We hire out underwater vehicles to research ships and small subsea contractors. We need a light work-class ROV with two manipulator arms, on its own deck trolley; the first vehicles are promised to crews for next season.

1. Volume: 6 a year.
2. Depth: 1,000 m, in sea water.
3. Two arms with five functions each, the jaw included. Each lifts 40 kg at full reach, and reaches at least 0.8 m from its shoulder.
4. The jaw opens at least 120 mm and grips with 1.2 kN at its tips. The wrist turns without end and gives 60 N m, for valve handles.
5. If power or signal fails, the arms hold their load. The unladen vehicle then floats up by itself.
6. Thrust: 1.6 kN ahead and sideways, 1.1 kN up and down.
7. The pilot needs a forward view that pans and tilts, a view of the work, light, sonar, depth and heading.
8. It hangs from our winch's 20 mm armoured umbilical, whose fork takes a 20 mm tongue on a 20 mm pin. Allow for three times the vehicle's weight in a seaway. The umbilical brings 3 kV three-phase and 1,100 V single-phase, 16 kW in all, with an earth and optical fibres.
9. Mass: at most 1,000 kg in air, ready to dive, without the trolley.
10. On its trolley, with arms stowed and umbilical off, it is at most 2.6 m long and rolls through a doorway 1.4 m wide and 2.0 m high.
11. It will bump into rock and steel. Thrusters, cameras and arms must survive ordinary knocks.
12. The crew changes a thruster on deck with hand tools.
13. Cost: 250,000 dollars a vehicle, parts and assembly.

---

**What the sea and the load ask**

At 1,000 m the pressure is 1,025 x 9.81 x 1,000 = 10 MPa. A 40 kg load held 0.86 m from the shoulder gives 337 N m. The arm itself, about 17 kg centred 0.4 m out, adds 67 N m, so the shoulder needs about 405 N m and the elbow about 205 N m. The lift load at the mass limit is 3 x 1,000 x 9.81 = 29.4 kN.

**Decisions**

1. **One oil supply for arms and thrusters.** Electric arms would need ten sealed geared joints, each with a brake, and the thrusters would still need their own drives. One 15 kW motor and a 16 cm3 pump serve arms and thrusters at 210 bar. The price is oil, hoses and lost efficiency. The pump gives 32 l/min at full pressure, and a thruster takes 8, so four run at full power together, not six.

2. **Four thrusters at 45 degrees, two vertical.** Two fore-and-aft units of 660 N would give 1.32 kN, which is too little. Four at 45 degrees give 4 x 660 x 0.707 = 1.87 kN both ahead and sideways. Two vertical ones give 1.32 kN through wells in the float. Each 236 mm propeller turns in a 242 mm acetal nozzle with an aluminium rim against knocks. It needs 13.6 N m at 1,500 rpm; the motor is rated at 14, which is a thin margin, still to be measured.

3. **Foam above, machinery below.** Air tanks for 10 MPa would be heavy. Syntactic foam of 0.38 g/cm3 isn't: 214 kg fills 563 l and lifts 563 x (1.025 - 0.38) = 363 kg. It is poured into a 6 mm HDPE skin, rotation-moulded in one piece with its wells. High foam and low machinery keep the vehicle upright without a roll thruster.

4. **A welded aluminium frame.** Steel of the same sections weighs nearly three times as much, and each kilogram needs more foam. Rails are 100 x 60 x 5 box, posts 75 x 75 x 4. Every tube floods and lets its air out, so none has to resist pressure. HDPE fenders take side knocks; a 55 mm tube guard at the bow carries the lamps and stands beside the raised arms. A hoop of 30 mm bar hangs from it in front of the pilot's camera.

5. **Lifting at one point.** Slings would need hands on a wet vehicle. Instead a 70 mm square column rises through the float to a gimbal link, which fits the umbilical's fork. Across the column's eye, 29.4 kN on (70 - 23) x 30 mm is 21 MPa, against a yield of 240.

6. **Plate arms with cylinders.** Cast or billet arms would need patterns or long milling. At 12 arms a year, laser-cut plates with reamed pivots serve the cost aim better. Steering by eye needs no position sensors, which saves more.
   - Shoulder: a 32 mm bore pushes 16.9 kN. Its lever is 70 mm with the arm level and 32 mm at the top of its swing, so it never gives less than 540 N m.
   - Elbow: a 25 mm bore pushes 10.3 kN on at least 27.7 mm, or 285 N m.
   - Yaw: it pulls 6.1 kN on at least 28 mm, or 171 N m. The yaw axis lies 100 mm behind the shoulder, so a full load with the vehicle heeled 15 degrees asks about 120.
   - The shoulder cylinder's upper pin is 25 mm, the other arm pivots 20. At the 230 bar relief its bending stress is about 286 MPa; a 20 mm pin would see 559. The lower pin, 20 mm in a narrower fork, sees about 371; the steel yields above 600.

7. **Cylinders from shared pieces.** Barrels are of 316 and honed for PTFE piston rings; their glands and pistons are bronze. The shoulder barrel's weakest wall is 3.4 mm, at the seal's mouth: 132 MPa at 230 bar, against a yield of 205. Shoulder and elbow share one rod.

8. **A wrist that carries oil through itself.** A trailing hose to the jaw would stop endless rotation. Two grooves between three rotary seals feed a cylinder inside the spindle. A 40 cm3 gerotor motor turns it directly with 70 N m. The jaw cylinder pulls 12.7 kN; each finger gets half on a 25 mm crank and gives at least 1.5 kN at the tip. The tips open 135 mm.

9. **Holding without brakes.** Counterbalance valves lock the arm cylinders, but the jaw only as long as its rotary seals are tight. They yield at 230 bar, which limits the load on pins and plates. A valve board without a command for 0.5 s lets its valves centre.

10. **One dry housing.** Transformer and high-voltage terminals sit in an oil-filled box with 5 mm walls, kept just above sea pressure by a sprung compensator. Electronics that need air go in a tube of 180 mm outside and 160 inside. Its hoop stress is 2 x 10 x 90² / (90² - 80²) = 95 MPa, against 240 at yield for 6061-T6. Even a long tube would buckle only at 2 x 69,000 / 0.89 x (10 / 170)³ = 31.6 MPa, and bending stresses the 39 mm ends to about 66 MPa.

11. **Keeping metals apart.** HDPE saddles keep the pump motor and the electronics housing off the deck, and phenolic bushes at each arm's yaw, shoulder and elbow insulate one of the two links from the pin. The saddles' metal caps and screws still lead to the deck, and the housing is earthed to the frame, so coatings and anodes must do the rest. The housing and the four main links of each arm have their own zinc anodes; the hand has none and depends on its anodising, so its palm must get one.

**Making six a year**

- Frame, guard and trolley: sawn stock and laser-cut plate, welded. Jigs replace large tools.
- Arm plates: laser-cut. The upper arm's plates and lattices are reamed as one pack, so the pins enter all four.
- Pins, rods and fingers: 420 stainless at 30 HRC, because harder grades crack in the sea.
- Propellers: nylon, printed in two hands. Five-axis milling would cost more. A stainless hexagon takes the key and drives the nylon.
- Valve blocks: three alike, milled and cross-drilled.
- Float skin: the one piece with a mould of its own.
- Bought: motors, pump, valves, seals, bearings, cameras, lamps, sonar, compass, connectors and castors.

**Hoses and cables**

Each cylinder has two hoses; each hydraulic motor has a third, for its case drain. Seven hoses to each arm hang in a loop at the base and climb the back of the upper arm. Sixteen connectors in one housing head serve all signal cables. The pilot's camera pans and tilts; a second one rides on the port arm.

**Assembly and service**

1. Weld the trolley and fit its castors.
2. Weld the frame and set it on the trolley; add foam bars, fenders, anodes and trim lead.
3. Build power unit, valve boxes and housings on the bench, and fix them to the deck.
4. Fit sonar and pilot's camera, then guard and lamps.
5. Build each arm and bolt it to its pad.
6. Hang the thrusters, two M10 screws each.
7. Lower the float over the column and tighten its four rods.
8. Run hoses and cables, fill, bleed, terminate the umbilical and trim in a tank.

**Check against the brief**

The hand's anode and the changes asked for under 5, 11 and 12 are still missing from the model below, and its release waits for them.

1. Volume: met; only the float skin needs a costly tool. Delivery for next season hangs on lead times still to be asked.
2. Depth: housing stress met; the whole vehicle is to be pressure-tested.
3. Arms: met. 540 N m at the shoulder's weakest point against 405, 285 against 205 at the elbow, reach 0.89 m. How far 40 kg tips the swimming vehicle has to be worked out. An axis has its full range only when the others hold the arm clear of the guard.
4. Jaw and wrist: the jaw is met, with 135 mm and 1.5 kN. The wrist's motor gives 70 N m, but its rotary seals take a part, which must be calculated: over 10 calls for a larger motor; 60 N m at the hand is to be tested.
5. Failure: missed for the jaw, whose valve lies on the wrong side of its rotary seals. The yaw, shoulder and elbow cylinders are locked. The wrist motor may creep by internal leakage, and the jaw by leakage past its rotary seals; to be tested. The jaw's counterbalance valve must move from the valve box to between those seals and the jaw's cylinder, so that a leak there can't drop the load; its room in the turning hand has to be worked out, and the hand may grow longer. Lead and foam are set for about 6 kg of lift; to be trimmed in a tank. We need the umbilical's weight from you, to size the floats that let it rise too.
6. Thrust: 1.87 and 1.32 kN by calculation, but not both at once; to be tested. Sideways, two run in reverse and must keep 86% of their thrust, as the other two can push no harder without driving the vehicle ahead; upward, both must keep 83%. If not, propellers and nozzles must change.
7. Pilot's view and sensors: met. The depth sensor reads to 160 bar, as a range of 100 bar would end a few metres short of 1,000 m.
8. Umbilical: fork and the eye's strength met; a proof lift of the whole load path is to be done, after a sum for its heat-softened welds. Full power is to be tested: the pump's limiter holds its shaft to 12.5 kW, and the instruments take about 0.5. At 85%, usual for a motor in oil, the vehicle draws 12.5 / 0.85 + 0.5 = 15.2 kW, with the motor's efficiency still to be measured; a limiter at 14 kW would make it 17 kW. The 12.5 kW give 32 l/min: just what four thrusters take, with nothing over for the arms.
9. Mass: met by estimate, about 825 kg with oil. With the trolley the parts come to about 840 kg dry, 8% over my 775 kg budget.
10. Room: met. 2.23 m long, 1.73 m high, 1.26 m wide with castors turned outward.
11. Knocks: partly guarded; to be tested. Both arms are stowed with the forearm 4 degrees off upright, so that their hands end about level with the guard; at 28 degrees a hand would reach about 150 mm ahead of it. Lower down, the foot and the two hose elbows of each elbow cylinder still stand about 20 mm ahead of the guard, and the port arm's camera about 13. They need bumpers of their own. The pilot's camera hangs below the guard, so the hoop stands in front of it, clear of its swing by about 20 mm and more than 35 degrees off its view straight ahead; panned or tilted, the camera sees the bar. A raised port arm must not swing inward, where its own camera would meet the hoop; nothing stops it yet, so camera or hoop must move. A raised arm can touch the guard, so an acetal bumper meets the bar first.
12. Thruster change: met for the four horizontal ones, with two screws and three hoses. Missed for the two vertical ones: they come out upward, so the float has to be hoisted off first. Its two thruster wells must be widened to let nozzle and mounting pad through; the lift this costs has to be worked out and made up elsewhere in the float, as the lead also keeps the vehicle level.
13. Cost: not costed; quotes and hours must show whether 250,000 dollars are enough. Stock sections, laser-cut plates, shared cylinder pieces, printed propellers and sensorless arms serve it. The float's mould works against it.

One more trade-off: 420 steel rusts where its chrome is scratched, and the fingers and cross pins have none, so the arms need rinsing and inspection.

design.py (build123d, millimetres) builds the pieces and their assembly, and ends with product, the parts list, where each made piece names the folder of its shop programs. Its other words: bodies: what moves as one, the first standing still; joins: how the copies of a body hold; joints: a tree, each at 0 in the pose drawn; stops: copies that meet at the end of a range; loops: pins that close a linkage; springs: their two ends; cables: drawn only; order: each copy with the way it comes from, and how far; show: about six seconds of the product at work; yearly: how many are made in a year; spec: the ratings, loads, sizes and flows of such a product; drives: what moves each axis; tools: tool points with their payload; balances: it walks, flies, swims or balances; tolerances: datums, sizes and fits that matter, by piece. Part 1 of 6:

FILE: design.py
"""Light work-class ROV with two five-function hydraulic arms, on its deck trolley. Bow +x, port +y."""

import functools
from collections import defaultdict, namedtuple
from contextlib import contextmanager
from math import acos, atan2, cos, degrees, hypot, radians, sin, sqrt, tan

from build123d import *


UP, DOWN, FORE, AFT, PORT, STBD = (0, 0, 1), (0, 0, -1), (1, 0, 0), (-1, 0, 0), (0, 1, 0), (0, -1, 0)
SIDES = (-1, 1)  # starboard, port
STANDING = (Align.CENTER, Align.CENTER, Align.MIN)
HANGING = (Align.CENTER, Align.CENTER, Align.MAX)
PITCH = {3: 0.5, 4: 0.7, 5: 0.8, 6: 1, 8: 1.25, 10: 1.5, 12: 1.75, 16: 2}  # ISO metric coarse
CLEAR = {3: 3.4, 4: 4.5, 5: 5.5, 6: 6.6, 8: 9, 10: 11, 12: 13.5, 20: 20.5}
RUN = 0.05  # comes off a shaft that runs or slides in its hole
TIGHT = 0.06  # goes on a bush that is pressed in
LEAD = 0.5  # lead-in chamfer
EDGE_BREAK = 0.3  # on cut edges that hands and hoses meet; small pieces are tumbled
WASHER_M6, WASHER_M8, WASHER_M12 = (6.4, 12, 1.6), (8.4, 16, 1.6), (13, 24, 2.5)  # bore, outside, thickness

Drilling = namedtuple("Drilling", "kind at along d depth pitch through sink")


def drilled(at, along, d, depth, through=True, sink=0):
    return Drilling("drill", at, along, d, depth, 0, through, sink)


def reamed(at, along, d, depth, through=True):
    """With a lead-in at each open end."""
    return Drilling("ream", at, along, d, depth, 0, through, d + 2 * LEAD)


def tapped(at, along, d, depth, pitch=0, through=False):
    return Drilling("tap", at, along, d, depth, pitch or PITCH[d], through, 0)


def oil_port(at, along, thread, d, depth):
    """A thread for a fitting's 10 mm stud, and the passage behind it."""
    return [tapped(at, along, thread[0], 10 + 2 * thread[1], thread[1]), drilled(at, along, d, depth)]


def polar(radius, angle):
    return radius * cos(radians(angle)), radius * sin(radians(angle))


def circle_of(pcd, count, start=0):
    return [polar(pcd / 2, start + 360 * k / count) for k in range(count)]


def grid(dx, dy):
    return [(i * dx / 2, j * dy / 2) for i in SIDES for j in SIDES]


def against(way):
    return tuple(-v for v in way)


def groove(d, floor, z, width):
    """Four points of a profile: a groove about z in the diameter d."""
    return [(d, z - width / 2), (floor, z - width / 2), (floor, z + width / 2), (d, z + width / 2)]


# ---- Trolley
CASTOR_D, CASTOR_W, CASTOR_H, CASTOR_TRAIL = 160, 40, 195, 55
CASTOR_PLATE, CASTOR_BOLTS, CASTOR_SHEET = (110, 140), grid(80, 105), 4
CASTOR_HUB, CASTOR_AXLE, CASTOR_RACE, CASTOR_RACE_H = 59, 12, 86, 14
TROLLEY_H, TROLLEY_PLATE_T, SEAT_PAD, SEAT_Y = 555, 12, (76, 124), 446
CHOCK, CHOCK_PLAY = (34, 20, 25), 3  # inside each rail; at the bow between two cross members
LEG, LEG_WALL, LEG_X, LEG_Y = 60, 3, (-710, 795), 470
LEG_L = TROLLEY_H - CASTOR_H - 2 * TROLLEY_PLATE_T
STRETCHER, STRETCHER_WALL, STRETCHER_Z = 40, 2, 250
LONG_STRETCHER_L, SHORT_STRETCHER_L = LEG_X[1] - LEG_X[0] - LEG, 2 * LEG_Y - LEG
BRACE, BRACE_RUN = 30, 135  # knee braces at 45 degrees
BRACE_L = BRACE_RUN * sqrt(2)
FOOT_HOLES = [tapped((x, y, 0), UP, 10, TROLLEY_PLATE_T, through=True) for x, y in CASTOR_BOLTS]

# ---- Frame
FRAME_L, RAIL_W, RAIL_H, RAIL_WALL, RAIL_Y = 1750, 100, 60, 5, 460
POST, POST_WALL, POST_X, POST_Y, BAY_H = 75, 4, (-790, 0, 790), 468, 580
FLOOR_Z = TROLLEY_H + RAIL_H  # top of the lower rails
ROOF_Z = FLOOR_Z + BAY_H  # underside of the upper rails
FLOAT_Z = ROOF_Z + RAIL_H
MEMBER, MEMBER_WALL, MEMBER_L = 60, 4, 2 * RAIL_Y - RAIL_W
END_X = (FRAME_L - MEMBER) / 2
LOWER_MEMBER_X = (-END_X, -535, -205, 205, 745, END_X)  # clear of the vertical thrusters' jets
LIFT_MEMBER_X, LIFT_WALL, LIFT_BEAM_T = 158, 6, 40  # for three times the weight
LIFT_BEAM_L = 2 * LIFT_MEMBER_X - RAIL_W
COLUMN_W, COLUMN_T, COLUMN_EYE, COLUMN_NECK = 70, 30, 425, 42  # square bar with a tongue, whose eye stands so far above the frame
LINK_L, LINK_W, LINK_T, LINK_FORK, LINK_STEP, LINK_FILLET, LINK_PLAY = 95, 50, 20, 44, 56, 7.5, 0.5  # a gimbal link, so that the umbilical leads any way
GIMBAL_PIN, GIMBAL_SEAT, GIMBAL_THREAD, GIMBAL_THREAD_L = 20, 23, 16, 22  # shoulder screws ISO 7379, in wrapped bushes
COLUMN_HOLE = reamed((0, COLUMN_T / 2, COLUMN_EYE), STBD, GIMBAL_SEAT, COLUMN_T)
LINK_HOLES = [reamed((0, LINK_W / 2, 0), STBD, GIMBAL_PIN, LINK_W), reamed((LINK_L, 0, LINK_T / 2), DOWN, GIMBAL_SEAT, LINK_T)]
RAIL_END_T, GUARD_BOLT_Y = 10, 38
FENDER_T, FENDER_SCREW_X = 20, (-835, -695, -230, 230, 695, 835)
WEAR_L, WEAR_H, WEAR_T, WEAR_X = 210, 56, 5, 765
ANODE, ANODE_WEB, ANODE_Z, RIVET_NUT_HOLE, RIVET_NUT_HEAD = (32, 110, 18), 8, 310, 11, 1.5
DISC_ANODE_D, DISC_ANODE_T, DISC_ANODE_WEB = 40, 12, 5  # on each aluminium body that bushes or saddles insulate from the frame
LEAD_BLOCK, LEAD_X, LEAD_BOLT_X, LEAD_BLOCKS = (220, 90, 48), -630, 70, 3  # on the port rail: with all tubes flooded it floats level and 6 kg light
TRIM_FOAM, TRIM_FOAM_X = (840, 86, 46), {-1: (440, -405), 1: (440,)}  # bars inside the rails, against the weight of arms and pump motor
RAIL_HOLES = [tapped((x, -RAIL_W / 2, 0), PORT, 5, RAIL_WALL, through=True) for x in FENDER_SCREW_X]
LEAD_RAIL_HOLES = RAIL_HOLES + [drilled((s * LEAD_BOLT_X - LEAD_X, 0, RAIL_H / 2), DOWN, RIVET_NUT_HOLE, RAIL_WALL) for s in SIDES]
FLOOD_D, VENT_D, POST_FLOOD_Z, VENT_Y = 10, 8, 15, 380  # each tube floods from below and lets its air out at the top
POST_HOLES = [drilled((0, -POST / 2, ANODE_Z), PORT, RIVET_NUT_HOLE, POST_WALL)] + [drilled((0, POST / 2, z), STBD, FLOOD_D, POST_WALL) for z in (POST_FLOOD_Z, BAY_H - POST_FLOOD_Z)]
MEMBER_HOLES = [h for s in SIDES for h in (drilled((0, s * 330, -MEMBER / 2), UP, FLOOD_D, MEMBER_WALL), drilled((-MEMBER / 2, s * VENT_Y, (MEMBER - VENT_D) / 2 - MEMBER_WALL - LEAD), FORE, VENT_D, MEMBER_WALL))]
LIFT_HOLES = [h for s in SIDES for h in (drilled((0, s * 200, -RAIL_H / 2), UP, FLOOD_D, LIFT_WALL), drilled((-RAIL_W / 2, s * VENT_Y, (RAIL_H - VENT_D) / 2 - LIFT_WALL - LEAD), FORE, VENT_D, LIFT_WALL))]
POST_TIE_Z, POST_TIE_W, POST_TIE_T, POST_CABLE_Y = (850, 1000), 7.6, 1.5, -22  # two ties hold the compass's cable to the front of the starboard stern post
RAIL_END_HOLES = [tapped((s * GUARD_BOLT_Y, 0, 0), UP, 8, RAIL_END_T, through=True) for s in SIDES]
FENDER_HOLES = [drilled((x, 0, FENDER_T), DOWN, CLEAR[5], FENDER_T, sink=11.4) for x in FENDER_SCREW_X]
WEAR_HOLES = [drilled((x - WEAR_X, 0, WEAR_T), DOWN, CLEAR[5], WEAR_T, sink=11.4) for x in FENDER_SCREW_X[-2:]]

# ---- Float: a moulded skin that is filled with syntactic foam
FLOAT_H, FLOAT_HALF, FLOAT_STERN, SKIN = 380, 490, -865, 6
FLOAT_BOW = [(865, FLOAT_HALF), (980, 395), (1025, 125), (880, 125)]  # cut corner, bow, sonar notch
FLOAT_CORNER_R, FLOAT_EDGE_R, SLOPE_X, SLOPE_DROP = 36, 18, -400, 62
WELL_D, WELL_X, LIFT_WELL_D = 250, 370, 180  # wells of the vertical thrusters and the lift column
TIE_Y, TIE_HOLE, TIE_RECESS, TIE_SEAT, WELL_EDGE_R, RECESS_R = 360, 40, 120, 308, 15, 12  # tie rods
TIE_ROD_L, TIE_WASHER = 400, (13, 90, 6)
FLOAT_PARTING, WELL_DRAFT = FLOAT_H / 2, 2  # the skin shrinks onto the mould's cores, so they taper to the parting
FILL_HOLES = [drilled((x, 0, 0), UP, 25, SKIN) for x in (-700, 700)]  # the foam is poured here in lifts of 50, each left to cool
FILL_HOLES += [drilled((WELL_X / 2, 0, FLOAT_H), DOWN, 6, SKIN)]  # the gap between skin and foam floods, and vents here
SYNTACTIC = 0.38  # g/cm3, for 1,000 m

# ---- Bow guard
TUBE_D, TUBE_WALL, ELBOW_R, COPE_EAR = 55, 3, 75, 12  # a coped end stops COPE_EAR short of the other tube's axis
LOOP_X, LOOP_Z, GUARD_FOOT_Z = (975, 1307), (1265, 1535), 1170
STRUT_X, TOP_BAR_X, LOW_BAR_Z = 1195, 1140, 1360  # the top bar stands beside the struts, not over them
GUARD_FLANGE_T, LUG_T, POST_LUG_T, STAY_T, STAY_W = 8, 8, 20, 6, 56
STAY_Y = RAIL_Y + TUBE_D / 2 + POST_LUG_T  # the lugs on the rails leave room for a float that is 2 % too wide
STUB_X = FRAME_L / 2 + RAIL_END_T + GUARD_FLANGE_T
GUARD_CAP_D, GUARD_CAP_T, GUARD_VENT = 62, 6, 6
GUARD_POST_L, GUARD_TOP_L, GUARD_NOSE_L = LOOP_Z[1] - ELBOW_R - GUARD_FOOT_Z, LOOP_X[1] - LOOP_X[0] - 2 * ELBOW_R, LOOP_Z[1] - LOOP_Z[0] - 2 * ELBOW_R
GUARD_TOP_HOLES = [drilled((GUARD_TOP_L - 15, 0, TUBE_D / 2), DOWN, GUARD_VENT, TUBE_WALL + 1)]  # it lets the loop's air out
Coped = namedtuple("Coped", "span ends")  # from axis to axis, or to the square end; how many ends are coped
GUARD_SILL, GUARD_STRUT = Coped(LOOP_X[1] - LOOP_X[0] - ELBOW_R, 1), Coped(LOOP_Z[1] - LOOP_Z[0], 2)
GUARD_BAR, GUARD_STUB = Coped(2 * RAIL_Y, 2), Coped(LOOP_X[0] - STUB_X, 1)
STAY_FOOT, STAY_HEAD, STAY_BOLT = (762, 1290), (928, 1388), 15
STAY_L, STAY_ANGLE = hypot(STAY_HEAD[0] - STAY_FOOT[0], STAY_HEAD[1] - STAY_FOOT[1]), degrees(atan2(STAY_HEAD[1] - STAY_FOOT[1], STAY_HEAD[0] - STAY_FOOT[0]))
STAY_HOLES = [(x, s * STAY_BOLT) for x in (0, STAY_L) for s in SIDES]
LUG_HOLES = [tapped((*polar(s * STAY_BOLT, STAY_ANGLE + 90), 0), UP, 8, LUG_T, through=True) for s in SIDES]
POST_LUG_HOLES = [hole._replace(depth=POST_LUG_T) for hole in LUG_HOLES]
LUG_W, LUG_DROP = 64, STAY_FOOT[1] - FLOAT_Z
POST_LUG_REACH = LOOP_X[0] - STAY_HEAD[0]  # it laps the side of the post
FOOT_T, FOOT_W, BAND_W, BAND_T = 3, 20, 9, 0.6  # lamp feet and their band clamps
FLOOD_X, FLOOD_LEAN, FLOOD_DROP, FLOOD_BAND, SPOT_BAND = 1082, 30, 110, 20, 38
CAMERA_HOOP_ROD, CAMERA_HOOP_SPAN, CAMERA_HOOP_L, CAMERA_HOOP_R, CAMERA_HOOP_LEAN = 30, 170, 414, 75, 12  # it leans forward, clear of the pilot camera's swing, and passes inside the arm camera

# ---- Bow shelf, sonar, cameras, umbilical
SHELF_L, SHELF_W, SHELF_T = 255, 240, 12
SONAR_X, SONAR_D, SONAR_H, SONAR_BOLT_Y = 1010, 88, 410, 56
HOOP_ROD, HOOP_SPAN, HOOP_H, HOOP_R, HOOP_X, HOOP_TIE_Y = 14, 160, 435, 35, 50, 35
PAN_X, PAN_D, PAN_H, PAN_BOLT_Y, TILT_DROP, TILT_D, TILT_W, CRADLE_DROP = 1090, 76, 66, 26, 110, 70, 80, 48
CAMERA_D, CAMERA_L, CAMERA_DROP, CAMERA_BOLT_Y = 58, 160, 84, 38
SHELF_HOLES = [tapped((SONAR_X, s * SONAR_BOLT_Y, 0), UP, 8, SHELF_T, through=True) for s in SIDES] + [drilled((PAN_X, s * PAN_BOLT_Y, 0), UP, CLEAR[8], SHELF_T) for s in SIDES]
SHELF_HOLES += [drilled((FRAME_L / 2 + 35, 0, 0), UP, 25, SHELF_T)]  # for the sonar's cable
GRIP_D, GRIP_L, UMBILICAL_D, BEAD_D, BEAD_L, BEAD_PITCH, YELLOW_BEADS = 60, 170, 20, 48, 33, 36, 33
SPOUT_X, SPOUT_L = 62, 45
UMBILICAL = [(LINK_L + GRIP_L, 0, FLOAT_Z + COLUMN_EYE), (520, -30, 1668), (850, -115, 1664), (1010, -145, 1662), (1140, -152, 1612), (1238, -152, 1512), (1300, -152, 1388), (1390, -152, 1090), (1505, -152, 725), (1645, -152, 445), (1700, -152, 350)]
UMBILICAL_TAIL = [((1950, -152, 70), (1, 0, -0.6)), ((2250, -152, UMBILICAL_D / 2 + 1), FORE)]

# ---- Thrusters: the axis is z, from the joint of nozzle and ring toward the motor
THRUSTER_X, THRUSTER_Y, THRUSTER_Z, THRUSTER_ANGLE = (-590, 655), 265, 975, 45
VERTICAL_Z = 1020
NOZZLE_OD, NOZZLE_ID, NOZZLE_L, RING_L, RING_ID, RING_SEAT, RING_SEAT_L = 280, 242, 190, 50, 242, 250, 4
RING_HUB, HOUSING_D, STRUT_T, RING_FILLET, RING_PAD, RING_PAD_W, HANGER_BOLT = 126, 80, 12, 8, 150, 110, 22
INLET_R = 5  # rounds the intake's lip and the struts' noses
RIM_OD, RIM_ID, RIM_T, RIM_SCREWS = 274, 250, 8, circle_of(262, 4, 45)  # a metal rim guards the nozzle's mouth
HANGER_SCREWS = [(135, s * 44) for s in SIDES]  # in the face of the ring's pad
NOZZLE_BOLTS, MOTOR_BOLTS = circle_of(263, 3, 60), circle_of(98, 3)
HOUSING_TOP, HOUSING_NOSE, BEARING_SEAT, FLANGE_D = 80, -25, -10, 150
BALL_BORE, BALL_OD, BALL_W, BALL_SHOULDER = 25, 47, 12, 31  # bearing 6005
LIP_OD, LIP_W, LIP_SEAT, LIP_SHOULDER = 40, 7, -20, 30  # shaft seal 25 x 40 x 7; it goes in from the oil's side, and the oil presses it on its shoulder
PILOT_L, MOTOR_SHAFT, MOTOR_SHAFT_L, SOCKET_L, MOTOR_KEY, MOTOR_KEYWAY = 5, 16, 22, 26, 5, 10.3  # 16 mm keyed motor shaft, DIN 6885
THRUST_MOTOR_D, THRUST_MOTOR_L, THRUST_PORT_Y, THRUST_DRAIN_X, NIPPLE_L = 120, 90, 18, 24, 24
FACE_SEAL = (50, 55.4, 1.5)  # groove in a motor's face for an O-ring 50 x 2: inside, outside, depth
PROP_D, PROP_HUB, PROP_SEAT, PROP_TOP, PROP_L, PROP_PITCH, BLADES = 236, 64, 20, -32, 70, 200, 4
BLADE = [(22, 52, 15), (70, 82, 10), (120, 104, 5)]  # radius, chord, thickness; alike both ways, as it reverses
HUB_FLATS, HUB_L = 32, 62  # a steel hexagon takes the key, and drives the nylon by its flats
HUB_PLAY = 0.5  # across the flats, for drawn bar in a printed socket; the flats centre it under torque
KEY_W, KEY_L, KEY_SUNK, KEY_PROUD = 6, 32, 3.5, 2.8  # DIN 6885 A 6 x 6
SPINNER_L, SPINNER_WEB, SPINNER_SPIGOT, SPINNER_SPIGOT_D = 130, 14, PROP_L - HUB_L, 26
KEY_Z, SHAFT_END, SHAFT_TOP = PROP_TOP - HUB_L / 2, PROP_TOP - HUB_L + 1, HOUSING_TOP - PILOT_L - 1
HANGER_X = LIFT_MEMBER_X + RAIL_W / 2
BEAM_W, BEAM_T, HANGER_PLATE_T = 120, 20, WELL_X - RING_PAD - HANGER_X
RIB_W, RIB_L, RIB_T, RIB_TOE, RIB_Y = 85, 180, 10, 12, 45  # two brace each vertical thruster's plate
HANGER_L, HANGER_T, BEAM_AHEAD = ROOF_Z - THRUSTER_Z - RING_ID / 2, 30, 28  # a beam lies over its hangers, ahead of the thrusters
COMPASS_D, COMPASS_H, COMPASS_BOLT = 56, 70, 38  # under the stern beam, as far as may be from motor, transformer and supply
BEAM_HOLES = [tapped((-BEAM_AHEAD, s * TIE_Y, 0), UP, 12, BEAM_T, through=True) for s in SIDES] + [tapped((0, s * COMPASS_BOLT, 0), UP, 6, 14) for s in SIDES]
NOZZLE = ([(RIM_OD - 2, -NOZZLE_L), (NOZZLE_OD, -70), (NOZZLE_OD, 0), (RING_SEAT - 0.2, 0), (RING_SEAT - 0.2, 3), (RING_SEAT - 1.2, 3.5)], [(RIM_ID, -NOZZLE_L), (NOZZLE_ID, -120), (NOZZLE_ID, 3.5)])
NOZZLE_HOLES = [tapped((x, y, 0), DOWN, 6, 18) for x, y in NOZZLE_BOLTS] + [tapped((x, y, -NOZZLE_L), UP, 4, 14) for x, y in RIM_SCREWS]
RIM_HOLES = [drilled((x, y, RIM_T), DOWN, CLEAR[4], RIM_T, sink=9.2) for x, y in RIM_SCREWS]
RING_LEADS = [(HOUSING_D, RING_L, DOWN), (RING_SEAT, 0, UP)]
RING_HOLES = [drilled((x, y, RING_L), DOWN, CLEAR[6], RING_L) for x, y in NOZZLE_BOLTS] + [tapped((x, y, RING_L), DOWN, 8, 22) for x, y in MOTOR_BOLTS] + [tapped((x, y, RING_L), DOWN, 10, 23) for x, y in HANGER_SCREWS]
HANGER_HOLES = [drilled((x, y, 0), UP, CLEAR[10], HANGER_T) for x, y in HANGER_SCREWS]
RING_PAD_HOLES = [tapped((RING_PAD, s * HANGER_BOLT, RING_L / 2), AFT, 10, 21) for s in SIDES]
BEARING_HOUSING = ([(60, HOUSING_NOSE), (HOUSING_D - RUN, -5), (HOUSING_D - RUN, RING_L), (RING_HUB - 2 * INLET_R, RING_L), (FLANGE_D, 66), (FLANGE_D, HOUSING_TOP - 1), (FLANGE_D - 2, HOUSING_TOP)],
                   [(LIP_SHOULDER, HOUSING_NOSE), (LIP_SHOULDER, LIP_SEAT), (LIP_OD, LIP_SEAT), (LIP_OD, BEARING_SEAT - 1.5), (LIP_OD + 1, BEARING_SEAT), (BALL_OD, BEARING_SEAT), (BALL_OD, HOUSING_TOP - LEAD), (BALL_OD + 1, HOUSING_TOP)])
BEARING_HOUSING_HOLES = [drilled((x, y, HOUSING_TOP), DOWN, CLEAR[8], HOUSING_TOP - RING_L) for x, y in MOTOR_BOLTS]
UPPER_BEARING_Z = HOUSING_TOP - PILOT_L - BALL_W
SPACER = ([(BALL_OD - 0.2, BEARING_SEAT + BALL_W), (BALL_OD - 0.2, UPPER_BEARING_Z)], [(41, BEARING_SEAT + BALL_W), (41, UPPER_BEARING_Z)])
PROP_SHAFT = ([(PROP_SEAT - 1 - RUN, SHAFT_END), (PROP_SEAT - RUN, SHAFT_END + LEAD), (PROP_SEAT - RUN, PROP_TOP), (BALL_BORE - 1, PROP_TOP), (BALL_BORE, PROP_TOP + 1.5), (BALL_BORE, BEARING_SEAT + BALL_W), (BALL_SHOULDER, BEARING_SEAT + BALL_W),
               (BALL_SHOULDER, UPPER_BEARING_Z), (BALL_BORE, UPPER_BEARING_Z), (BALL_BORE, SHAFT_TOP - LEAD), (BALL_BORE - 1, SHAFT_TOP)], [])
PROP_SHAFT_HOLES = [tapped((0, 0, SHAFT_END), UP, 8, 18), reamed((0, 0, SHAFT_TOP), DOWN, MOTOR_SHAFT, SOCKET_L, through=False)]
SPINNER = ([(22, -SPINNER_L), (PROP_HUB, -10, 350), (PROP_HUB, 0), (SPINNER_SPIGOT_D - 0.2, 0), (SPINNER_SPIGOT_D - 0.2, SPINNER_SPIGOT - LEAD), (SPINNER_SPIGOT_D - 1.2, SPINNER_SPIGOT)], [])  # its spigot clamps the steel hub, so the nylon isn't squeezed
HUB_HOLE = reamed((0, 0, HUB_L), DOWN, PROP_SEAT, HUB_L)
SPINNER_HOLES = [drilled((0, 0, -SPINNER_L), UP, 14, SPINNER_L - SPINNER_WEB, through=False), drilled((0, 0, SPINNER_SPIGOT), DOWN, CLEAR[8], SPINNER_WEB + SPINNER_SPIGOT)]

# ---- Cylinders: the axis is z from the base pin, the pins lie along y, the ports face +x
Eye = namedtuple("Eye", "pin bore d length")
SMALL_EYE, LARGE_EYE = Eye(20, 23, 34, 27), Eye(25, 28, 42, 30)  # for wrapped bushes, ISO 3547
Ram = namedtuple("Ram", "bore od stroke eye")  # the eye is the rod's; each cap has a small one
YAW_RAM, SHOULDER_RAM, ELBOW_RAM = Ram(25, 34, 90, SMALL_EYE), Ram(32, 42, 121, LARGE_EYE), Ram(25, 34, 121, SMALL_EYE)
BAR, COMPENSATED, DRAIN_BAR = 210, 1, 1.5  # above the sea's pressure: working, in the compensators at most, in the drain line
RELIEF_BAR, WRIST_BAR = 230, 140  # at which an overloaded cylinder or wrist gives way
PIN_D, EYE_D, EYE_W, EYE_FLAT, LONG_BUSH_L = SMALL_EYE.pin, SMALL_EYE.d, 20, 15, 30  # a long bush stands out of its eye, and carries the sleeves
CAP_L, CAP_PORT_Z, SPIGOT, PISTON_L, GLAND_L, GLAND_PORT_Z, ROD_OUT = 27, 21, 12, 15, 21, 5.5, 2
ROD_D, ROD_THREAD, ROD_PITCH, ROD_THREAD_L, ROD_RELIEF, RELIEF_SEAT = 16, 12, 1.25, 14.5, 2.5, 12.4  # an O-ring 10 x 1.5 in the relief seals the piston's thread
BARREL_PITCH, BARREL_THREAD_L, THREAD_OVER = 1.5, 13, 3  # the thread is so much wider than the bore that the piston's ring passes it
ROD_SEAL_OD, ROD_SEAL_W, ROD_SEAL_SUNK, WIPER_W = 22, 4, 7.5, 3  # U-cup 16 x 22 x 4, behind a wiper 16 x 22 x 3
OIL_SLOT_W, OIL_SLOT_TO, OIL_RECESS = 3, 9.5, 21  # the oil's way past the rod's guide
GLIDE_ROOM, GLIDE_W, GLIDE_CORD, GLIDE_T = 7.5, 3.2, 2.62, 1.5  # groove for a PTFE glide ring on its O-ring, ISO 7425: on the diameter, width; cord, ring
HONED = {"size": "H7", "ra": 0.2}  # the bores that the pistons' glide rings run in
GROOVE_W, SEAL_ROOM = 3, 3.2  # a 2 mm O-ring is squeezed to 1.6
SMALL_PORT, WORK_PORT, MAIN_PORT, SUCTION_PORT = (8, 1), (12, 1.5), (16, 1.5), (33, 2)  # thread and pitch; ISO 9974, sealed on the face, except the elbows' taper studs
SMALL_ELBOW_Z, SMALL_ELBOW_L = 9, 20
SUCTION_HOSE, RETURN_HOSE, MAIN_HOSE, WORK_HOSE, ARM_HOSE = 36, 19, 16, 11, 7  # over the cover: DN25, DN12, DN10, DN6, DN3

# ---- Arms: x along each link from its pivot, y across
ARM_X, ARM_Y, PAD_L, PAD_W, PAD_T = 1095, 290, 143, 160, 20
GAP, INNER_GAP, PLATE_T, LATTICE_T, BASE_T = 90, 63, 10, 5, 15  # what sets a gap is milled to it; the plates are of precision plate, within 0.1
INNER_W, OUTER_W = INNER_GAP + 2 * PLATE_T, GAP + 2 * BASE_T
ARM_Z = FLOOR_Z + PAD_T + OUTER_W / 2
BUSH_OD, BUSH_FLANGE_D, BUSH_FLANGE_T, END_PLAY = 25, 34, 3.2, 0.3
Pose = namedtuple("Pose", "yaw shoulder elbow roll jaw")  # from ahead, from level, from straight
STOWED, AJAR = 76, 2  # degrees of a raised arm; the stroke of a jaw as it stands
POSES = {"starboard": Pose(0, STOWED, 10, 0, AJAR), "port": Pose(0, STOWED, 10, 50, AJAR)}
FIRST = {"elbow": {"shoulder": 40}, "shoulder": {"elbow": -25}, "yaw": {"shoulder": -30, "elbow": -100}}  # where the other axes stand, so that one has its whole range beside guard and umbilical
YAW_LEVER, YAW_ANCHOR, SHOULDER_X = 55, (-251, 44), 100
BASE_REAR, BASE_Y, BASE_NOSE_R, WEB_T, WEB_END, WEB_SCREW_X = -335, (-45, 70), 30, 30, -60, -150
WEB_Y, BLOCK_X = BASE_Y[0] + WEB_T / 2, BASE_REAR + WEB_T / 2
WEB_L, BLOCK_L = WEB_END - BASE_REAR, BASE_Y[1] - BASE_Y[0] - WEB_T
WEB_BOLTS, BLOCK_BOLTS = [(BLOCK_X, WEB_Y), (-240, WEB_Y)], [(BLOCK_X, 5), (BLOCK_X, 52)]
LOCK_X, LOCK_SIZE, LOCK_BOLT_Y, LOCK_FOOT = -80, (40, 44, 100), 15, 30
DOWEL_D, DOWEL_SEAT, PAD_DOWEL_PROUD = 10, 14, 6  # spring pins, as dowels, line the pivots up and carry the moments
WEB_DOWELS, BLOCK_DOWEL, PAD_DOWELS = [(-280, WEB_Y), (-90, WEB_Y)], (BLOCK_X, 28), [(-292, 56), (-235, -5)]
BASE_HOLES = [reamed((x, y, 0), UP, PIN_D, BASE_T) for x, y in ((0, 0), YAW_ANCHOR)] + [drilled((x, y, 0), UP, CLEAR[12], BASE_T) for x, y in WEB_BOLTS + BLOCK_BOLTS]
BASE_HOLES += [drilled((WEB_SCREW_X, WEB_Y, 0), UP, CLEAR[10], BASE_T)] + [tapped((LOCK_X + s * LOCK_FOOT, 0, 0), UP, 6, BASE_T, through=True) for s in SIDES]
BASE_HOLES += [reamed((x, y, 0), UP, DOWEL_D, BASE_T) for x, y in (*WEB_DOWELS, BLOCK_DOWEL, *PAD_DOWELS)]
WEB_HOLES = [drilled((x, 0, GAP / 2), DOWN, CLEAR[12], GAP) for x, _ in WEB_BOLTS] + [tapped((WEB_SCREW_X, 0, s * GAP / 2), (0, 0, -s), 10, 23) for s in SIDES]
WEB_HOLES += [reamed((x, 0, s * GAP / 2), (0, 0, -s), DOWEL_D, DOWEL_SEAT, through=False) for x, _ in WEB_DOWELS for s in SIDES]
BLOCK_HOLES = [drilled((0, y, GAP / 2), DOWN, CLEAR[12], GAP) for _, y in BLOCK_BOLTS] + [reamed((0, BLOCK_DOWEL[1], s * GAP / 2), (0, 0, -s), DOWEL_D, DOWEL_SEAT, through=False) for s in SIDES]
PAD_HOLES = [tapped((x, y, 0), UP, 12, PAD_T, through=True) for x, y in WEB_BOLTS + BLOCK_BOLTS] + [reamed((x, y, 0), UP, DOWEL_D, PAD_T) for x, y in PAD_DOWELS]
KNUCKLE_R, KNUCKLE_FRONT, EAR_R, KNUCKLE_FILLET = 24, 64, 18, 11
FORK_W, FORK_STEPS = EYE_W + 2 * END_PLAY, [(40, 25), (-13, 8)]  # how far each step runs in x, and its floor in y
CHEEK_REAR, CHEEK_SCREWS, CHEEK_DOWELS, PIVOT_R, LUG_R = 30, [(48, s * 10) for s in SIDES], [(48, s * 29) for s in SIDES], 28, 21
SHOULDER_LUG = polar(72, -58)
KNUCKLE_ANODE, UPPER_ANODE, FOREARM_ANODE = (KNUCKLE_FRONT, 0, -21), (176, -43), (130, 24)
KNUCKLE_HOLES = [reamed((0, 0, INNER_W / 2), DOWN, BUSH_OD, INNER_W), reamed((0, YAW_LEVER, INNER_W / 2), DOWN, PIN_D, INNER_W)]
KNUCKLE_SCREW_HOLES = [tapped((x, s * INNER_GAP / 2, z), (0, -s, 0), 10, 23) for x, z in CHEEK_SCREWS for s in SIDES] + [tapped(KNUCKLE_ANODE, AFT, 6, 12)]
KNUCKLE_SCREW_HOLES += [reamed((x, s * INNER_GAP / 2, z), (0, -s, 0), DOWEL_D, DOWEL_SEAT, through=False) for x, z in CHEEK_DOWELS for s in SIDES]
CHEEK_HOLES = [reamed((SHOULDER_X, 0, 0), UP, BUSH_OD, PLATE_T), reamed((SHOULDER_X + SHOULDER_LUG[0], SHOULDER_LUG[1], 0), UP, PIN_D, PLATE_T)] + [drilled((x, z, 0), UP, CLEAR[10], PLATE_T) for x, z in CHEEK_SCREWS]
CHEEK_HOLES += [reamed((x, z, 0), UP, DOWEL_D, PLATE_T) for x, z in CHEEK_DOWELS]
UPPER_L, LIFT_NODE, ELBOW_NODE, NODE_R = 390, (297, 27), (112, -105), 30
NODES = [(0, 0), ELBOW_NODE, (UPPER_L, 0), LIFT_NODE]
NODE_PINS = {node: (LARGE_EYE if node == LIFT_NODE else SMALL_EYE).pin for node in NODES}
FRONT_KNOT, REAR_KNOT, MID_KNOT = (296, -36), (118, 11), (296, -4)
KNOTS, LATTICE_BAR, LATTICE_BOSS = [FRONT_KNOT, REAR_KNOT, MID_KNOT], 12, 19
BACK_ANGLE, BACK_FROM, BACK_L, BACK_T, BACK_RISE, BACK_SCREW_X = degrees(atan2(LIFT_NODE[1], LIFT_NODE[0])), 60, 150, 12, 22, (20, 130)
BACK_SCREWS = [polar(hypot(BACK_FROM + x, BACK_RISE), BACK_ANGLE + degrees(atan2(BACK_RISE, BACK_FROM + x))) for x in BACK_SCREW_X]
UPPER_HOLES = [reamed((*node, 0), UP, d, PLATE_T) for node, d in NODE_PINS.items()] + [tapped((x, z, 0), UP, 6, PLATE_T, through=True) for x, z in [*KNOTS, UPPER_ANODE]] + [drilled((x, z, 0), UP, CLEAR[5], PLATE_T) for x, z in BACK_SCREWS]
LATTICE_HOLES = [reamed((*node, 0), UP, d, LATTICE_T) for node, d in NODE_PINS.items()] + [drilled((x, z, 0), UP, CLEAR[6], LATTICE_T) for x, z in KNOTS]
BUNDLE_D, HOSE_SADDLE_X, HOSE_SADDLE_BOLT = 25, 110, 21
BACK_HOLES = [h for s in SIDES for h in (*[tapped((x, s * GAP / 2, 0), (0, -s, 0), 5, 12) for x in BACK_SCREW_X], tapped((HOSE_SADDLE_X, s * HOSE_SADDLE_BOLT, BACK_T / 2), DOWN, 5, BACK_T, through=True))]
ARM_CAMERA_AT, ARM_CAMERA_D, ARM_CAMERA_L, ARM_CAMERA_FOOT = (385, -5), 104, 110, 6
ELBOW_LUG, WRIST_RISE, WRIST_X, WRIST_L, WRIST_H, FOREARM_HEEL = polar(68, -22), 24, 185, 105, 88, 30
WRIST_SCREWS = [(z, s * 35) for z in (30, 90) for s in SIDES]  # along the housing, off its axis
FOREARM_HOLES = [reamed((0, 0, 0), UP, BUSH_OD, PLATE_T), reamed((*ELBOW_LUG, 0), UP, PIN_D, PLATE_T)] + [drilled((WRIST_X + x, WRIST_RISE + z, 0), UP, CLEAR[6], PLATE_T) for x, z in WRIST_SCREWS]
FOREARM_HOLES += [tapped((*FOREARM_ANODE, 0), UP, 6, PLATE_T, through=True)]
CLIP10, CLIP20, CLIP25 = (9.6, 1, 1.8, 3.3, 2.4), (19, 1.2, 2.6, 4, 3.6), (23.9, 1.2, 3, 4.4, 4.2)  # DIN 471: groove, thickness, width, lug, gap
PIN_HEAD_T, CLIP_SLOT, PIN_TAIL, SLEEVE_WALL = 2.5, 1.5, 1.5, 4
PIN_SEAT_L, PIN_TIGHT = 9, 0.04  # a pin is pressed in under its head, so that the bushes turn on it and it doesn't turn in the plates
Pin = namedtuple("Pin", "name d head clip grip play")  # play: for what the plates in its grip may be too thick
LONG_PIN, SHORT_PIN, LIFT_PIN = Pin("Long pin", PIN_D, 28, CLIP20, OUTER_W, 0.5), Pin("Short pin", PIN_D, 28, CLIP20, INNER_W, 0), Pin("Lift pin", LARGE_EYE.pin, 33, CLIP25, OUTER_W, 0.5)
Sleeve = namedtuple("Sleeve", "name eye gap")
LONG_SLEEVE, SHORT_SLEEVE, LIFT_SLEEVE = Sleeve("Long sleeve", SMALL_EYE, GAP), Sleeve("Short sleeve", SMALL_EYE, INNER_GAP), Sleeve("Lift sleeve", LARGE_EYE, GAP)
PIVOT_BORE = PIN_D + 0.1  # it closes as the bush is pressed in, and a little more in water
PIVOT_BUSH = ([(BUSH_OD - 1, -PLATE_T), (BUSH_OD + TIGHT, 1 - PLATE_T), (BUSH_OD + TIGHT, 0), (BUSH_FLANGE_D, 0), (BUSH_FLANGE_D, BUSH_FLANGE_T)],
              [(PIVOT_BORE + 2 * LEAD, -PLATE_T), (PIVOT_BORE, LEAD - PLATE_T), (PIVOT_BORE, BUSH_FLANGE_T - LEAD), (PIVOT_BORE + 2 * LEAD, BUSH_FLANGE_T)])

# ---- Wrist and jaw: the axis is z, from the motor's face
ORBIT_D, ORBIT_L, ORBIT_BOLT_X, ORBIT_FLANGE_T, ORBIT_PORT_X, ORBIT_PORT_Y = 60, 110, 37, 10, 12, 13
SPLINE = (14, 17, 2.8, 9)  # DIN 5482, 17 x 14: inside, outside, tooth, count; straight flanks
SPINDLE_D, WRIST_BUSH_OD, WRIST_BUSH_L, SPINDLE_TAIL, SPINDLE_FLANGE_T, HAND_D = 45, 50, 20, 2, 10, 76  # wrapped bush 45 x 50 x 20
WRIST_WALL_D, WRIST_WALL_T = 41, 4
JAW_BORE, JAW_FLOOR, JAW_TRAVEL, JAW_GLAND_L = SHOULDER_RAM.bore, 38, 17, 64
JAW_RELIEF_D, JAW_RELIEF_TOP = JAW_BORE + 0.5, JAW_FLOOR + 4  # the hone's run-out at the floor of the blind bore, short of the piston's ring
JAW_STOP = JAW_FLOOR + PISTON_L + JAW_TRAVEL
OIL_Z, SWIVEL_SEAL_Z = (JAW_FLOOR + 2, JAW_STOP - 2), (30, 54, 78)
SPINDLE_FACE = WRIST_L + 1 + SPINDLE_FLANGE_T
PALM_Z, PALM_W, PALM_BASE, PALM_PIVOT, PALM_BOSS, PALM_BOLTS = SPINDLE_FACE + JAW_GLAND_L, 56, 12, 35, 13, grid(56, 22)
CRANK, FINGER_W, FINGER_HUB, CRANK_R, TONGUE_T, JAW_PIN, TINE_GAP, TINE_ROOT = 25, 34, 12, 10.5, 10, 10, 12, 58
FINGER_PIN = Pin("Finger pin", JAW_PIN, 15, CLIP10, PALM_W, 0)
FINGER_SWING = degrees(atan2(JAW_TRAVEL / 2, CRANK))  # each way from square
FINGER_BLADE = [polar(FINGER_HUB, 95), (46, 16), (84, 2), (102, 0.2 - CRANK), (86, 0.2 - CRANK), (72, -10), (46, -4), polar(FINGER_HUB, -80)]
CRANK_T = (FINGER_W - TONGUE_T) / 2 - 0.5
CROSS_PIN_D, CROSS_PIN_L = 12, 32
CROSS_PIN_SEAT = CROSS_PIN_D + 0.02  # its middle is pressed into the rod's tongue, its ends run in the cranks
CROSS_PIN_Z = PALM_Z + PALM_PIVOT - JAW_TRAVEL / 2  # with the jaw shut
JAW_ROD_L, TONGUE_D, TONGUE_L, TONGUE_TIP = CROSS_PIN_Z - JAW_FLOOR - PISTON_L, 24, 35, 13
TONGUE_ROOT = JAW_ROD_L + TONGUE_TIP - TONGUE_L
WRIST_BOLT_HOLES = [tapped((s * ORBIT_BOLT_X, 0, 0), UP, 6, 14) for s in SIDES]
WRIST_SIDE_HOLES = [tapped((x, s * INNER_GAP / 2, z), (0, -s, 0), 6, 14) for z, x in WRIST_SCREWS for s in SIDES]
BUMPER_Z, BUMPER_D, BUMPER_H, BUMPER_WEB = 91, 26, 18, 6  # it meets the guard's bar before the hose elbows do
BUMPER = ([(BUMPER_D, 0), (BUMPER_D, BUMPER_H - 2), (BUMPER_D - 4, BUMPER_H)], [])
BUMPER_HOLES = [drilled((0, 0, BUMPER_H), DOWN, 13, BUMPER_H - BUMPER_WEB, through=False), drilled((0, 0, BUMPER_H), DOWN, CLEAR[6], BUMPER_H)]
WRIST_SIDE_HOLES += [tapped((WRIST_H / 2, 0, BUMPER_Z), AFT, 6, 10)]
WRIST_PORTS = [h for z in OIL_Z for h in (tapped((WRIST_H / 2, 0, z), AFT, SMALL_PORT[0], 9, SMALL_PORT[1]), drilled((WRIST_H / 2, 0, z), AFT, 4, (WRIST_H - SPINDLE_D) / 2 + 0.5))]
SPINDLE_HOLES = [drilled((SPINDLE_D / 2, 0, z), AFT, 3, (SPINDLE_D - JAW_BORE) / 2 + 0.5, sink=4) for z in OIL_Z] + [tapped((x, y, SPINDLE_FACE), DOWN, 6, SPINDLE_FLANGE_T, through=True) for x, y in PALM_BOLTS]
SPINDLE_SOCKET = drilled((0, 0, SPINDLE_TAIL), UP, SPLINE[0], SOCKET_L + 3, through=False)
JAW_GLAND_HOLES = [drilled((x, y, PALM_Z), DOWN, CLEAR[6], JAW_GLAND_L) for x, y in PALM_BOLTS]
JAW_SEAL_Z = JAW_STOP + 8
PALM_HOLES = [drilled((0, 0, 0), UP, TONGUE_D + 1, PALM_BASE)] + [drilled((x, y, 0), UP, CLEAR[6], PALM_BASE) for x, y in PALM_BOLTS]
PALM_PIN_HOLES = [reamed((s * CRANK, PALM_W / 2, PALM_PIVOT), STBD, JAW_PIN, PALM_W) for s in SIDES]
HATCH_Z = PALM_PIVOT + AJAR - JAW_TRAVEL / 2  # the cross pin goes in by a plugged hole, and is pushed out by a small one
PALM_HATCH = [tapped((0, -PALM_W / 2, HATCH_Z), PORT, MAIN_PORT[0], (PALM_W - FINGER_W) / 2, MAIN_PORT[1], through=True), drilled((0, PALM_W / 2, HATCH_Z), STBD, 5, (PALM_W - FINGER_W) / 2)]

# ---- Equipment on the deck
DECK_X, DECK_HALF, DECK_T = (-865, 730), 375, 10
DECK_Z = FLOOR_Z + DECK_T
CAN_D, CAN_Y, CAN_RISE, SADDLE_X, SADDLE_T, SADDLE_W, SADDLE_BOLT, SADDLE_GAP, STRAP_T, STRAP_EAR = 180, 240, 105, (-480, -300), 30, 240, 109, 2, 15, 26
PUMP_MOTOR_FACE, PUMP_MOTOR_L, PUMP_MOTOR_SHAFT, PUMP_MOTOR_PILOT, BELL_BOLTS = -240, 480, 28, 110, circle_of(156, 4, 45)
PUMP_MOTOR_ENTRY = 150
BELL_L, BELL_FLANGE_T, BELL_D, PUMP_PILOT, PUMP_BOLT_Y, PUMP_SHAFT = 100, 15, 132, 82.55, 53.2, 19  # pump flange SAE A
PUMP_L, PUMP_W, PUMP_H, PUMP_FLANGE_T, PUMP_DRAIN_Z = 170, 84, 120, 14, 45
PUMP_PORTS = {"pump in": ((-30, 15), SUCTION_HOSE), "pump out": ((30, -15), MAIN_HOSE)}  # it draws at 1.5 m/s, in line with the reservoir's port
BELL_PILOT_L, BELL_SEAL_D, BELL_SEAL_T, BELL_PORT_Z, BELL_SPOT_D, BELL_SPOT = 8, 88, 1.5, (32, 60), 22, 2
BELL_HOUSING = ([(PUMP_MOTOR_PILOT - 1 - RUN, -BELL_PILOT_L), (PUMP_MOTOR_PILOT - RUN, LEAD - BELL_PILOT_L), *groove(PUMP_MOTOR_PILOT - RUN, PUMP_MOTOR_PILOT - 3, -BELL_PILOT_L / 2, GROOVE_W), (PUMP_MOTOR_PILOT - RUN, 0),
                 (CAN_D, 0), (CAN_D, BELL_FLANGE_T), (BELL_D, BELL_FLANGE_T), (BELL_D, BELL_L - 1), (BELL_D - 2, BELL_L)],
                [(100, -BELL_PILOT_L), (100, BELL_L - 30), (PUMP_PILOT, BELL_L - 30), (PUMP_PILOT, BELL_L - BELL_SEAL_T), (BELL_SEAL_D, BELL_L - BELL_SEAL_T), (BELL_SEAL_D, BELL_L)])
BELL_HOLES = [drilled((x, y, 0), UP, CLEAR[10], BELL_FLANGE_T) for x, y in BELL_BOLTS] + [tapped((0, s * PUMP_BOLT_Y, BELL_L), DOWN, 10, 20) for s in SIDES]
BELL_PORTS = [drilled((BELL_D / 2, 0, z), AFT, BELL_SPOT_D, BELL_SPOT, through=False) for z in BELL_PORT_Z]  # the pump's case oil runs through it; a key reaches the coupling's set screws here
BELL_PORTS += [tapped((BELL_D / 2 - BELL_SPOT, 0, z), AFT, WORK_PORT[0], 15, WORK_PORT[1], through=True) for z in BELL_PORT_Z]
FILTER_AT, FILTER_D, FILTER_H, FILTER_BOLT, FILTER_PORT_Z = (120, 290), 70, 180, 48, 150
COOLER_AT, COOLER, COOLER_BOLT, COOLER_PORT, UNIT_FOOT = (-745, 325), (190, 90, 80), 108, 40, 8
SADDLE_HOLES = [drilled((s * SADDLE_BOLT, -SADDLE_GAP / 2, SADDLE_T / 2), STBD, CLEAR[8], CAN_RISE - SADDLE_GAP / 2) for s in SIDES]
STRAP_HOLES = [drilled((s * SADDLE_BOLT, SADDLE_GAP / 2, SADDLE_T / 2), PORT, CLEAR[8], STRAP_EAR - SADDLE_GAP / 2) for s in SIDES]

COMP_AT, COMP_D, COMP_BORE, COMP_OD, COMP_BASE, COMP_CAP, COMP_SPIGOT = (310, CAN_Y + PUMP_PORTS["pump in"][0][1]), 210, 160, 170, 50, 16, 12
COMP_FILL, COMP_RISE = 100, 40  # 2.0 l in hand, and room for 0.8 l more
COMP_CROWN, COMP_SKIRT, COMP_SKIRT_BORE, COMP_PISTON_D = 14, 111, 144, COMP_BORE - 0.4  # the skirt rides on two guide bands, and stops on the cap
COMP_SEAL_Z, COMP_GUIDE_Z, COMP_MAGNET_Z, COMP_BAND_W, COMP_BAND_T = 8, (18, COMP_SKIRT - 10), 30, 5.6, 1.5
COMP_TUBE_L = 2 * COMP_SPIGOT + COMP_FILL + COMP_RISE + COMP_SKIRT
COMP_SPRING_D, COMP_SPRING_WIRE, COMP_SPRING_COILS, COMP_PRELOAD, COMP_SEAT = 140, 10, 6, 70, 15  # 6.6 N/mm: 0.23 bar empty, 0.7 full
COMP_SPRING_L = COMP_SKIRT - COMP_CROWN + COMP_RISE + COMP_SEAT
COMP_SPRING_FREE = COMP_SPRING_L + COMP_FILL + COMP_PRELOAD
COMP_RODS, COMP_ROD_L, COMP_ROD_SUNK = circle_of(188, 4, 45), 410, 14  # so long that the nuts let the spring off before they leave the thread
COMP_FEET, COMP_FOOT_H, COMP_FOOT_THREAD = grid(100, 110), 50, 12
PROBE_AT, PROBE_D, PROBE_L = polar(94, -30), 16, 210  # it reads the piston's magnet through the tube
COMP_FLAT, COMP_WELL, COMP_WELL_FLOOR, COMP_VENT = 96, 60, 8, 60
Port = namedtuple("Port", "way aside thread bore")  # each lies in a flat
COMP_PORTS = {"suction": Port(FORE, 0, SUCTION_PORT, 25), "return": Port(PORT, 19, MAIN_PORT, 14), "fill": Port(PORT, -19, MAIN_PORT, 14),
              "relief": Port(AFT, 0, MAIN_PORT, 14), "drain": Port(STBD, -19, MAIN_PORT, 14), "case": Port(STBD, 19, WORK_PORT, 10)}
COMP_MOUTHS = {name: (COMP_FLAT * p.way[0] - p.aside * p.way[1], COMP_FLAT * p.way[1] + p.aside * p.way[0], COMP_BASE / 2) for name, p in COMP_PORTS.items()}
BIG_GROOVE_W, BIG_GROOVE_ROOM = 4, 5  # a 3 mm O-ring is squeezed to 2.5
COMP_BASE_HOLES = [tapped((x, y, COMP_BASE), DOWN, 8, COMP_ROD_SUNK + 2) for x, y in COMP_RODS] + [tapped((*PROBE_AT, COMP_BASE), DOWN, 8, COMP_FOOT_THREAD + 2)] + [tapped((x, y, 0), UP, 8, COMP_FOOT_THREAD + 2) for x, y in COMP_FEET]
COMP_BASE_HOLES += [h for name, port in COMP_PORTS.items() for h in oil_port(COMP_MOUTHS[name], against(port.way), port.thread, port.bore, COMP_FLAT - 14)]
COMP_CAP_HOLES = [drilled((x, y, COMP_CAP), DOWN, CLEAR[8], COMP_CAP) for x, y in COMP_RODS]
COMP_BLEED = tapped((0, 0, 0), UP, SMALL_PORT[0], COMP_CROWN, SMALL_PORT[1], through=True)

VALVE_BOXES = {"starboard": (545, -200), "port": (545, 200), "thruster": (-800, 0)}
BOX_L, BOX_W, BLOCK_H, LID_H, LID_WALL, LID_TOP, LID_R, GASKET_T, GASKET_SET = 250, 100, 100, 75, 10, 7, 20, 2, 1.7

VALVE_PITCH, VALVE_Y, INCH = 36, -15, 25.4
VALVE_X = [VALVE_PITCH * (k - 2.5) for k in range(6)]
VALVE_THREAD, VALVE_THREAD_L, CAVITY_SEAT, CAVITY_LEAD = (3 / 4 * INCH, INCH / 16), 11, (20.6, 2.5), 30  # four-way cavity SAE 08: 3/4-16 UNF; the O-ring's seat; degrees at each step
CAVITY_STEPS = [(17.5, 18.5), (5 / 8 * INCH, 32.5), (9 / 16 * INCH, 46.5), (INCH / 2, 56)]  # diameter, depth
DRAIN_Z, TANK_Z, A_Z, PRESSURE_Z, B_Z, GALLERY_D, PASSAGE_D, COIL_D, COIL_H = 20, 34, 57, 71, 85, 12, 6, 32, 58
GALLERY_Y, DRAIN_Y = 12, 28  # the pressure gallery is cross-drilled to each cavity; the drain gallery takes the motors' leakage
MODULE, MODULE_BOLT = (34, 66, 40), 11  # a load-holding valve is flanged over a pair of work ports
BANJO_Z, BANJO_L, OIL_SENSOR_L = 11, 40, 60
LID_BOLTS, BOX_FEET = grid(234, 84), [(2 * s * VALVE_PITCH, 5) for s in SIDES]
VALVE_BOARD, VALVE_BOARD_Y, VALVE_BOARD_HOLES, BOARD_T, STANDOFF_L = (180, 34), 21, [(-84, 0), (0, 0), (84, 0)], 1.6, 10
COIL_PLUG_X, COIL_PLUG_Y, VALVE_INLET = [30 * k - 75 for k in range(6)], -11.5, (68, 10)
PLUG_THREAD, PLUG_STUD, PLUG_L, LID_PLUG_Y, LID_PLUG_Z = (11.11, 1.27), 12.7, 58, 10, 42  # bulkhead connector 7/16-20
BLOCK_TOP_HOLES = [tapped((x, y, BLOCK_H), DOWN, 6, 16) for x, y in LID_BOLTS] + [tapped((x, VALVE_BOARD_Y + y, BLOCK_H), DOWN, 3, 8) for x, y in VALVE_BOARD_HOLES]
BLOCK_TOP_HOLES += [drilled((VALVE_PITCH, DRAIN_Y, BLOCK_H), DOWN, 7, BLOCK_H - DRAIN_Z - 2)]  # it keeps the lid full, at the drain's pressure
CAVITY = [drilled((0, 0, 0), DOWN, 11, BLOCK_H - TANK_Z), *[reamed((0, 0, 0), DOWN, d, depth, through=False)._replace(sink=0) for d, depth in CAVITY_STEPS[1:]]]
CAVITY += [drilled((0, 0, 0), DOWN, *CAVITY_STEPS[0], through=False), tapped((0, 0, 0), DOWN, VALVE_THREAD[0], VALVE_THREAD_L + 2.5, VALVE_THREAD[1])]
BLOCK_CAVITIES = [hole._replace(at=(x, VALVE_Y, BLOCK_H)) for x in VALVE_X for hole in CAVITY]
GALLERIES = {"tank": (VALVE_Y, TANK_Z), "pressure": (GALLERY_Y, PRESSURE_Z), "drain": (DRAIN_Y, DRAIN_Z)}
BLOCK_PORTS = [h for x in VALVE_X for y, z in ((VALVE_Y, A_Z), (VALVE_Y, B_Z), GALLERIES["drain"]) for h in oil_port((x, -BOX_W / 2, z), PORT, WORK_PORT, 7 if z == DRAIN_Z else PASSAGE_D, BOX_W / 2 + y)]
BLOCK_PORTS += [h for x in VALVE_X for h in oil_port((x, BOX_W / 2, PRESSURE_Z), STBD, SMALL_PORT, PASSAGE_D, BOX_W / 2 - VALVE_Y)]
BLOCK_PORTS += [tapped((x + s * MODULE_BOLT, -BOX_W / 2, PRESSURE_Z), PORT, 6, 12) for x in VALVE_X for s in SIDES]
BLOCK_GALLERIES = [drilled((-BOX_L / 2, y, z), FORE, GALLERY_D, BOX_L) for y, z in GALLERIES.values()]
BLOCK_PORTS += [tapped((s * BOX_L / 2, y, z), (-s, 0, 0), MAIN_PORT[0], 12.5, MAIN_PORT[1]) for s in SIDES for y, z in GALLERIES.values()]
BLOCK_PORTS += [tapped((x, y, 0), UP, 8, 17) for x, y in BOX_FEET]
LID_HOLES = [drilled((x, y, 0), UP, CLEAR[6], LID_H) for x, y in LID_BOLTS]
LID_PORT = [tapped((BOX_L / 2, LID_PLUG_Y, LID_PLUG_Z), AFT, PLUG_THREAD[0], LID_WALL, PLUG_THREAD[1], through=True), tapped((0, VALVE_BOARD_Y, LID_H), DOWN, SMALL_PORT[0], LID_TOP, SMALL_PORT[1], through=True)]  # connector, bleed plug

POD_FACE, POD_L, POD_ID, POD_CAP_T, POD_SPIGOT, POD_SEAL_Z, POD_BOLTS = -205, 400, 160, 15, 24, (8, 17), circle_of(170, 4, 0)
POD_PLUGS, DEPTH_SENSOR_AT, LEAK_PROBE_X, LEAK_PROBE_T = circle_of(132, 16, 146), (40, 0), -70, 3
TRAY_L, TRAY_W, TRAY_T, TRAY_LIP, TRAY_DROP, TRAY_BOLT_Y, TRAY_BOLT_Z, TRAY_BEND = 330, 100, 6, 48, 14, 30, 36, 9
SUPPLY, SUPPLY_X, SUPPLY_BOLTS = (232, 81, 31), 143, grid(150, 50)  # enclosed supply, 24 V 500 W
CONTROL_BOARD, CONTROL_X, CONTROL_HOLES = (170, 90), 155, grid(160, 80)
OUTLETS = ["starboard valves", "port valves", "thruster valves", "oil sensor", "compass", "starboard level", "port level", "sonar",
           "multiplexer", "arm camera", "pilot camera", "pan", "port spot lamp", "starboard spot lamp", "port flood lamp", "starboard flood lamp"]
CONTROL_PLUGS = dict(zip(OUTLETS, [(x, y) for x in (-70, -48, -26, -4) for y in (27, 9, -9, -27)]))
CONTROL_INLET, SERIAL_HEADER, HEADER_H = (56, 20), (68, -6), 9
MUX, MUX_X, MUX_BOLTS = (70, 80, 28), 292, [(0, s * 30) for s in SIDES]
ATTITUDE, ATTITUDE_X, ATTITUDE_BOLTS, LEAK_HEADER = (28, 32, 13), 46, [(0, s * 20) for s in SIDES], (58, -12)
POD_SEAT = [(POD_ID + 1.5, 0), (POD_ID, 2), (POD_ID, POD_SPIGOT + 2), (POD_ID - 2, POD_SPIGOT + 3)]
POD_TUBE = ([(CAN_D, 0), (CAN_D, POD_L)], POD_SEAT + [(d, POD_L - z) for d, z in POD_SEAT[::-1]])
POD_TUBE_HOLES = [tapped((x, y, z), way, 5, 12) for x, y in POD_BOLTS for z, way in ((0, UP), (POD_L, DOWN))]
POD_BOLT_HOLES = [drilled((x, y, POD_CAP_T), DOWN, CLEAR[5], POD_CAP_T) for x, y in POD_BOLTS]
POD_PORTS = {(x, y): [tapped((x, y, POD_CAP_T), DOWN, PLUG_THREAD[0], 15, PLUG_THREAD[1]), drilled((x, y, POD_CAP_T), DOWN, 8, POD_CAP_T + POD_SPIGOT)] for x, y in [*POD_PLUGS, DEPTH_SENSOR_AT]}
POD_CAP_HOLES = POD_BOLT_HOLES + POD_PORTS[DEPTH_SENSOR_AT] + [tapped((0, 0, POD_CAP_T), DOWN, 6, 12)]  # vent valve, anode
POD_HEAD_HOLES = POD_BOLT_HOLES + [hole for port in POD_PORTS.values() for hole in port]
EARTH_X, EARTH_LUG_T, EARTH_LUG_L, EARTH_BARREL = -34, 0.8, 13, 4  # the earth stud, on a bare spot inside the head
POD_HEAD_HOLES += [tapped((TRAY_BOLT_Z - TRAY_DROP, s * TRAY_BOLT_Y, -POD_SPIGOT), UP, 5, 12) for s in SIDES] + [tapped((x, 0, -POD_SPIGOT), UP, 4, 12) for x in (EARTH_X, LEAK_PROBE_X)]
TRAY_HOLES = [drilled((SUPPLY_X + x, y, 0), UP, CLEAR[4], TRAY_T) for x, y in SUPPLY_BOLTS] + [tapped((CONTROL_X + x, y, 0), UP, 3, TRAY_T, through=True) for x, y in CONTROL_HOLES]
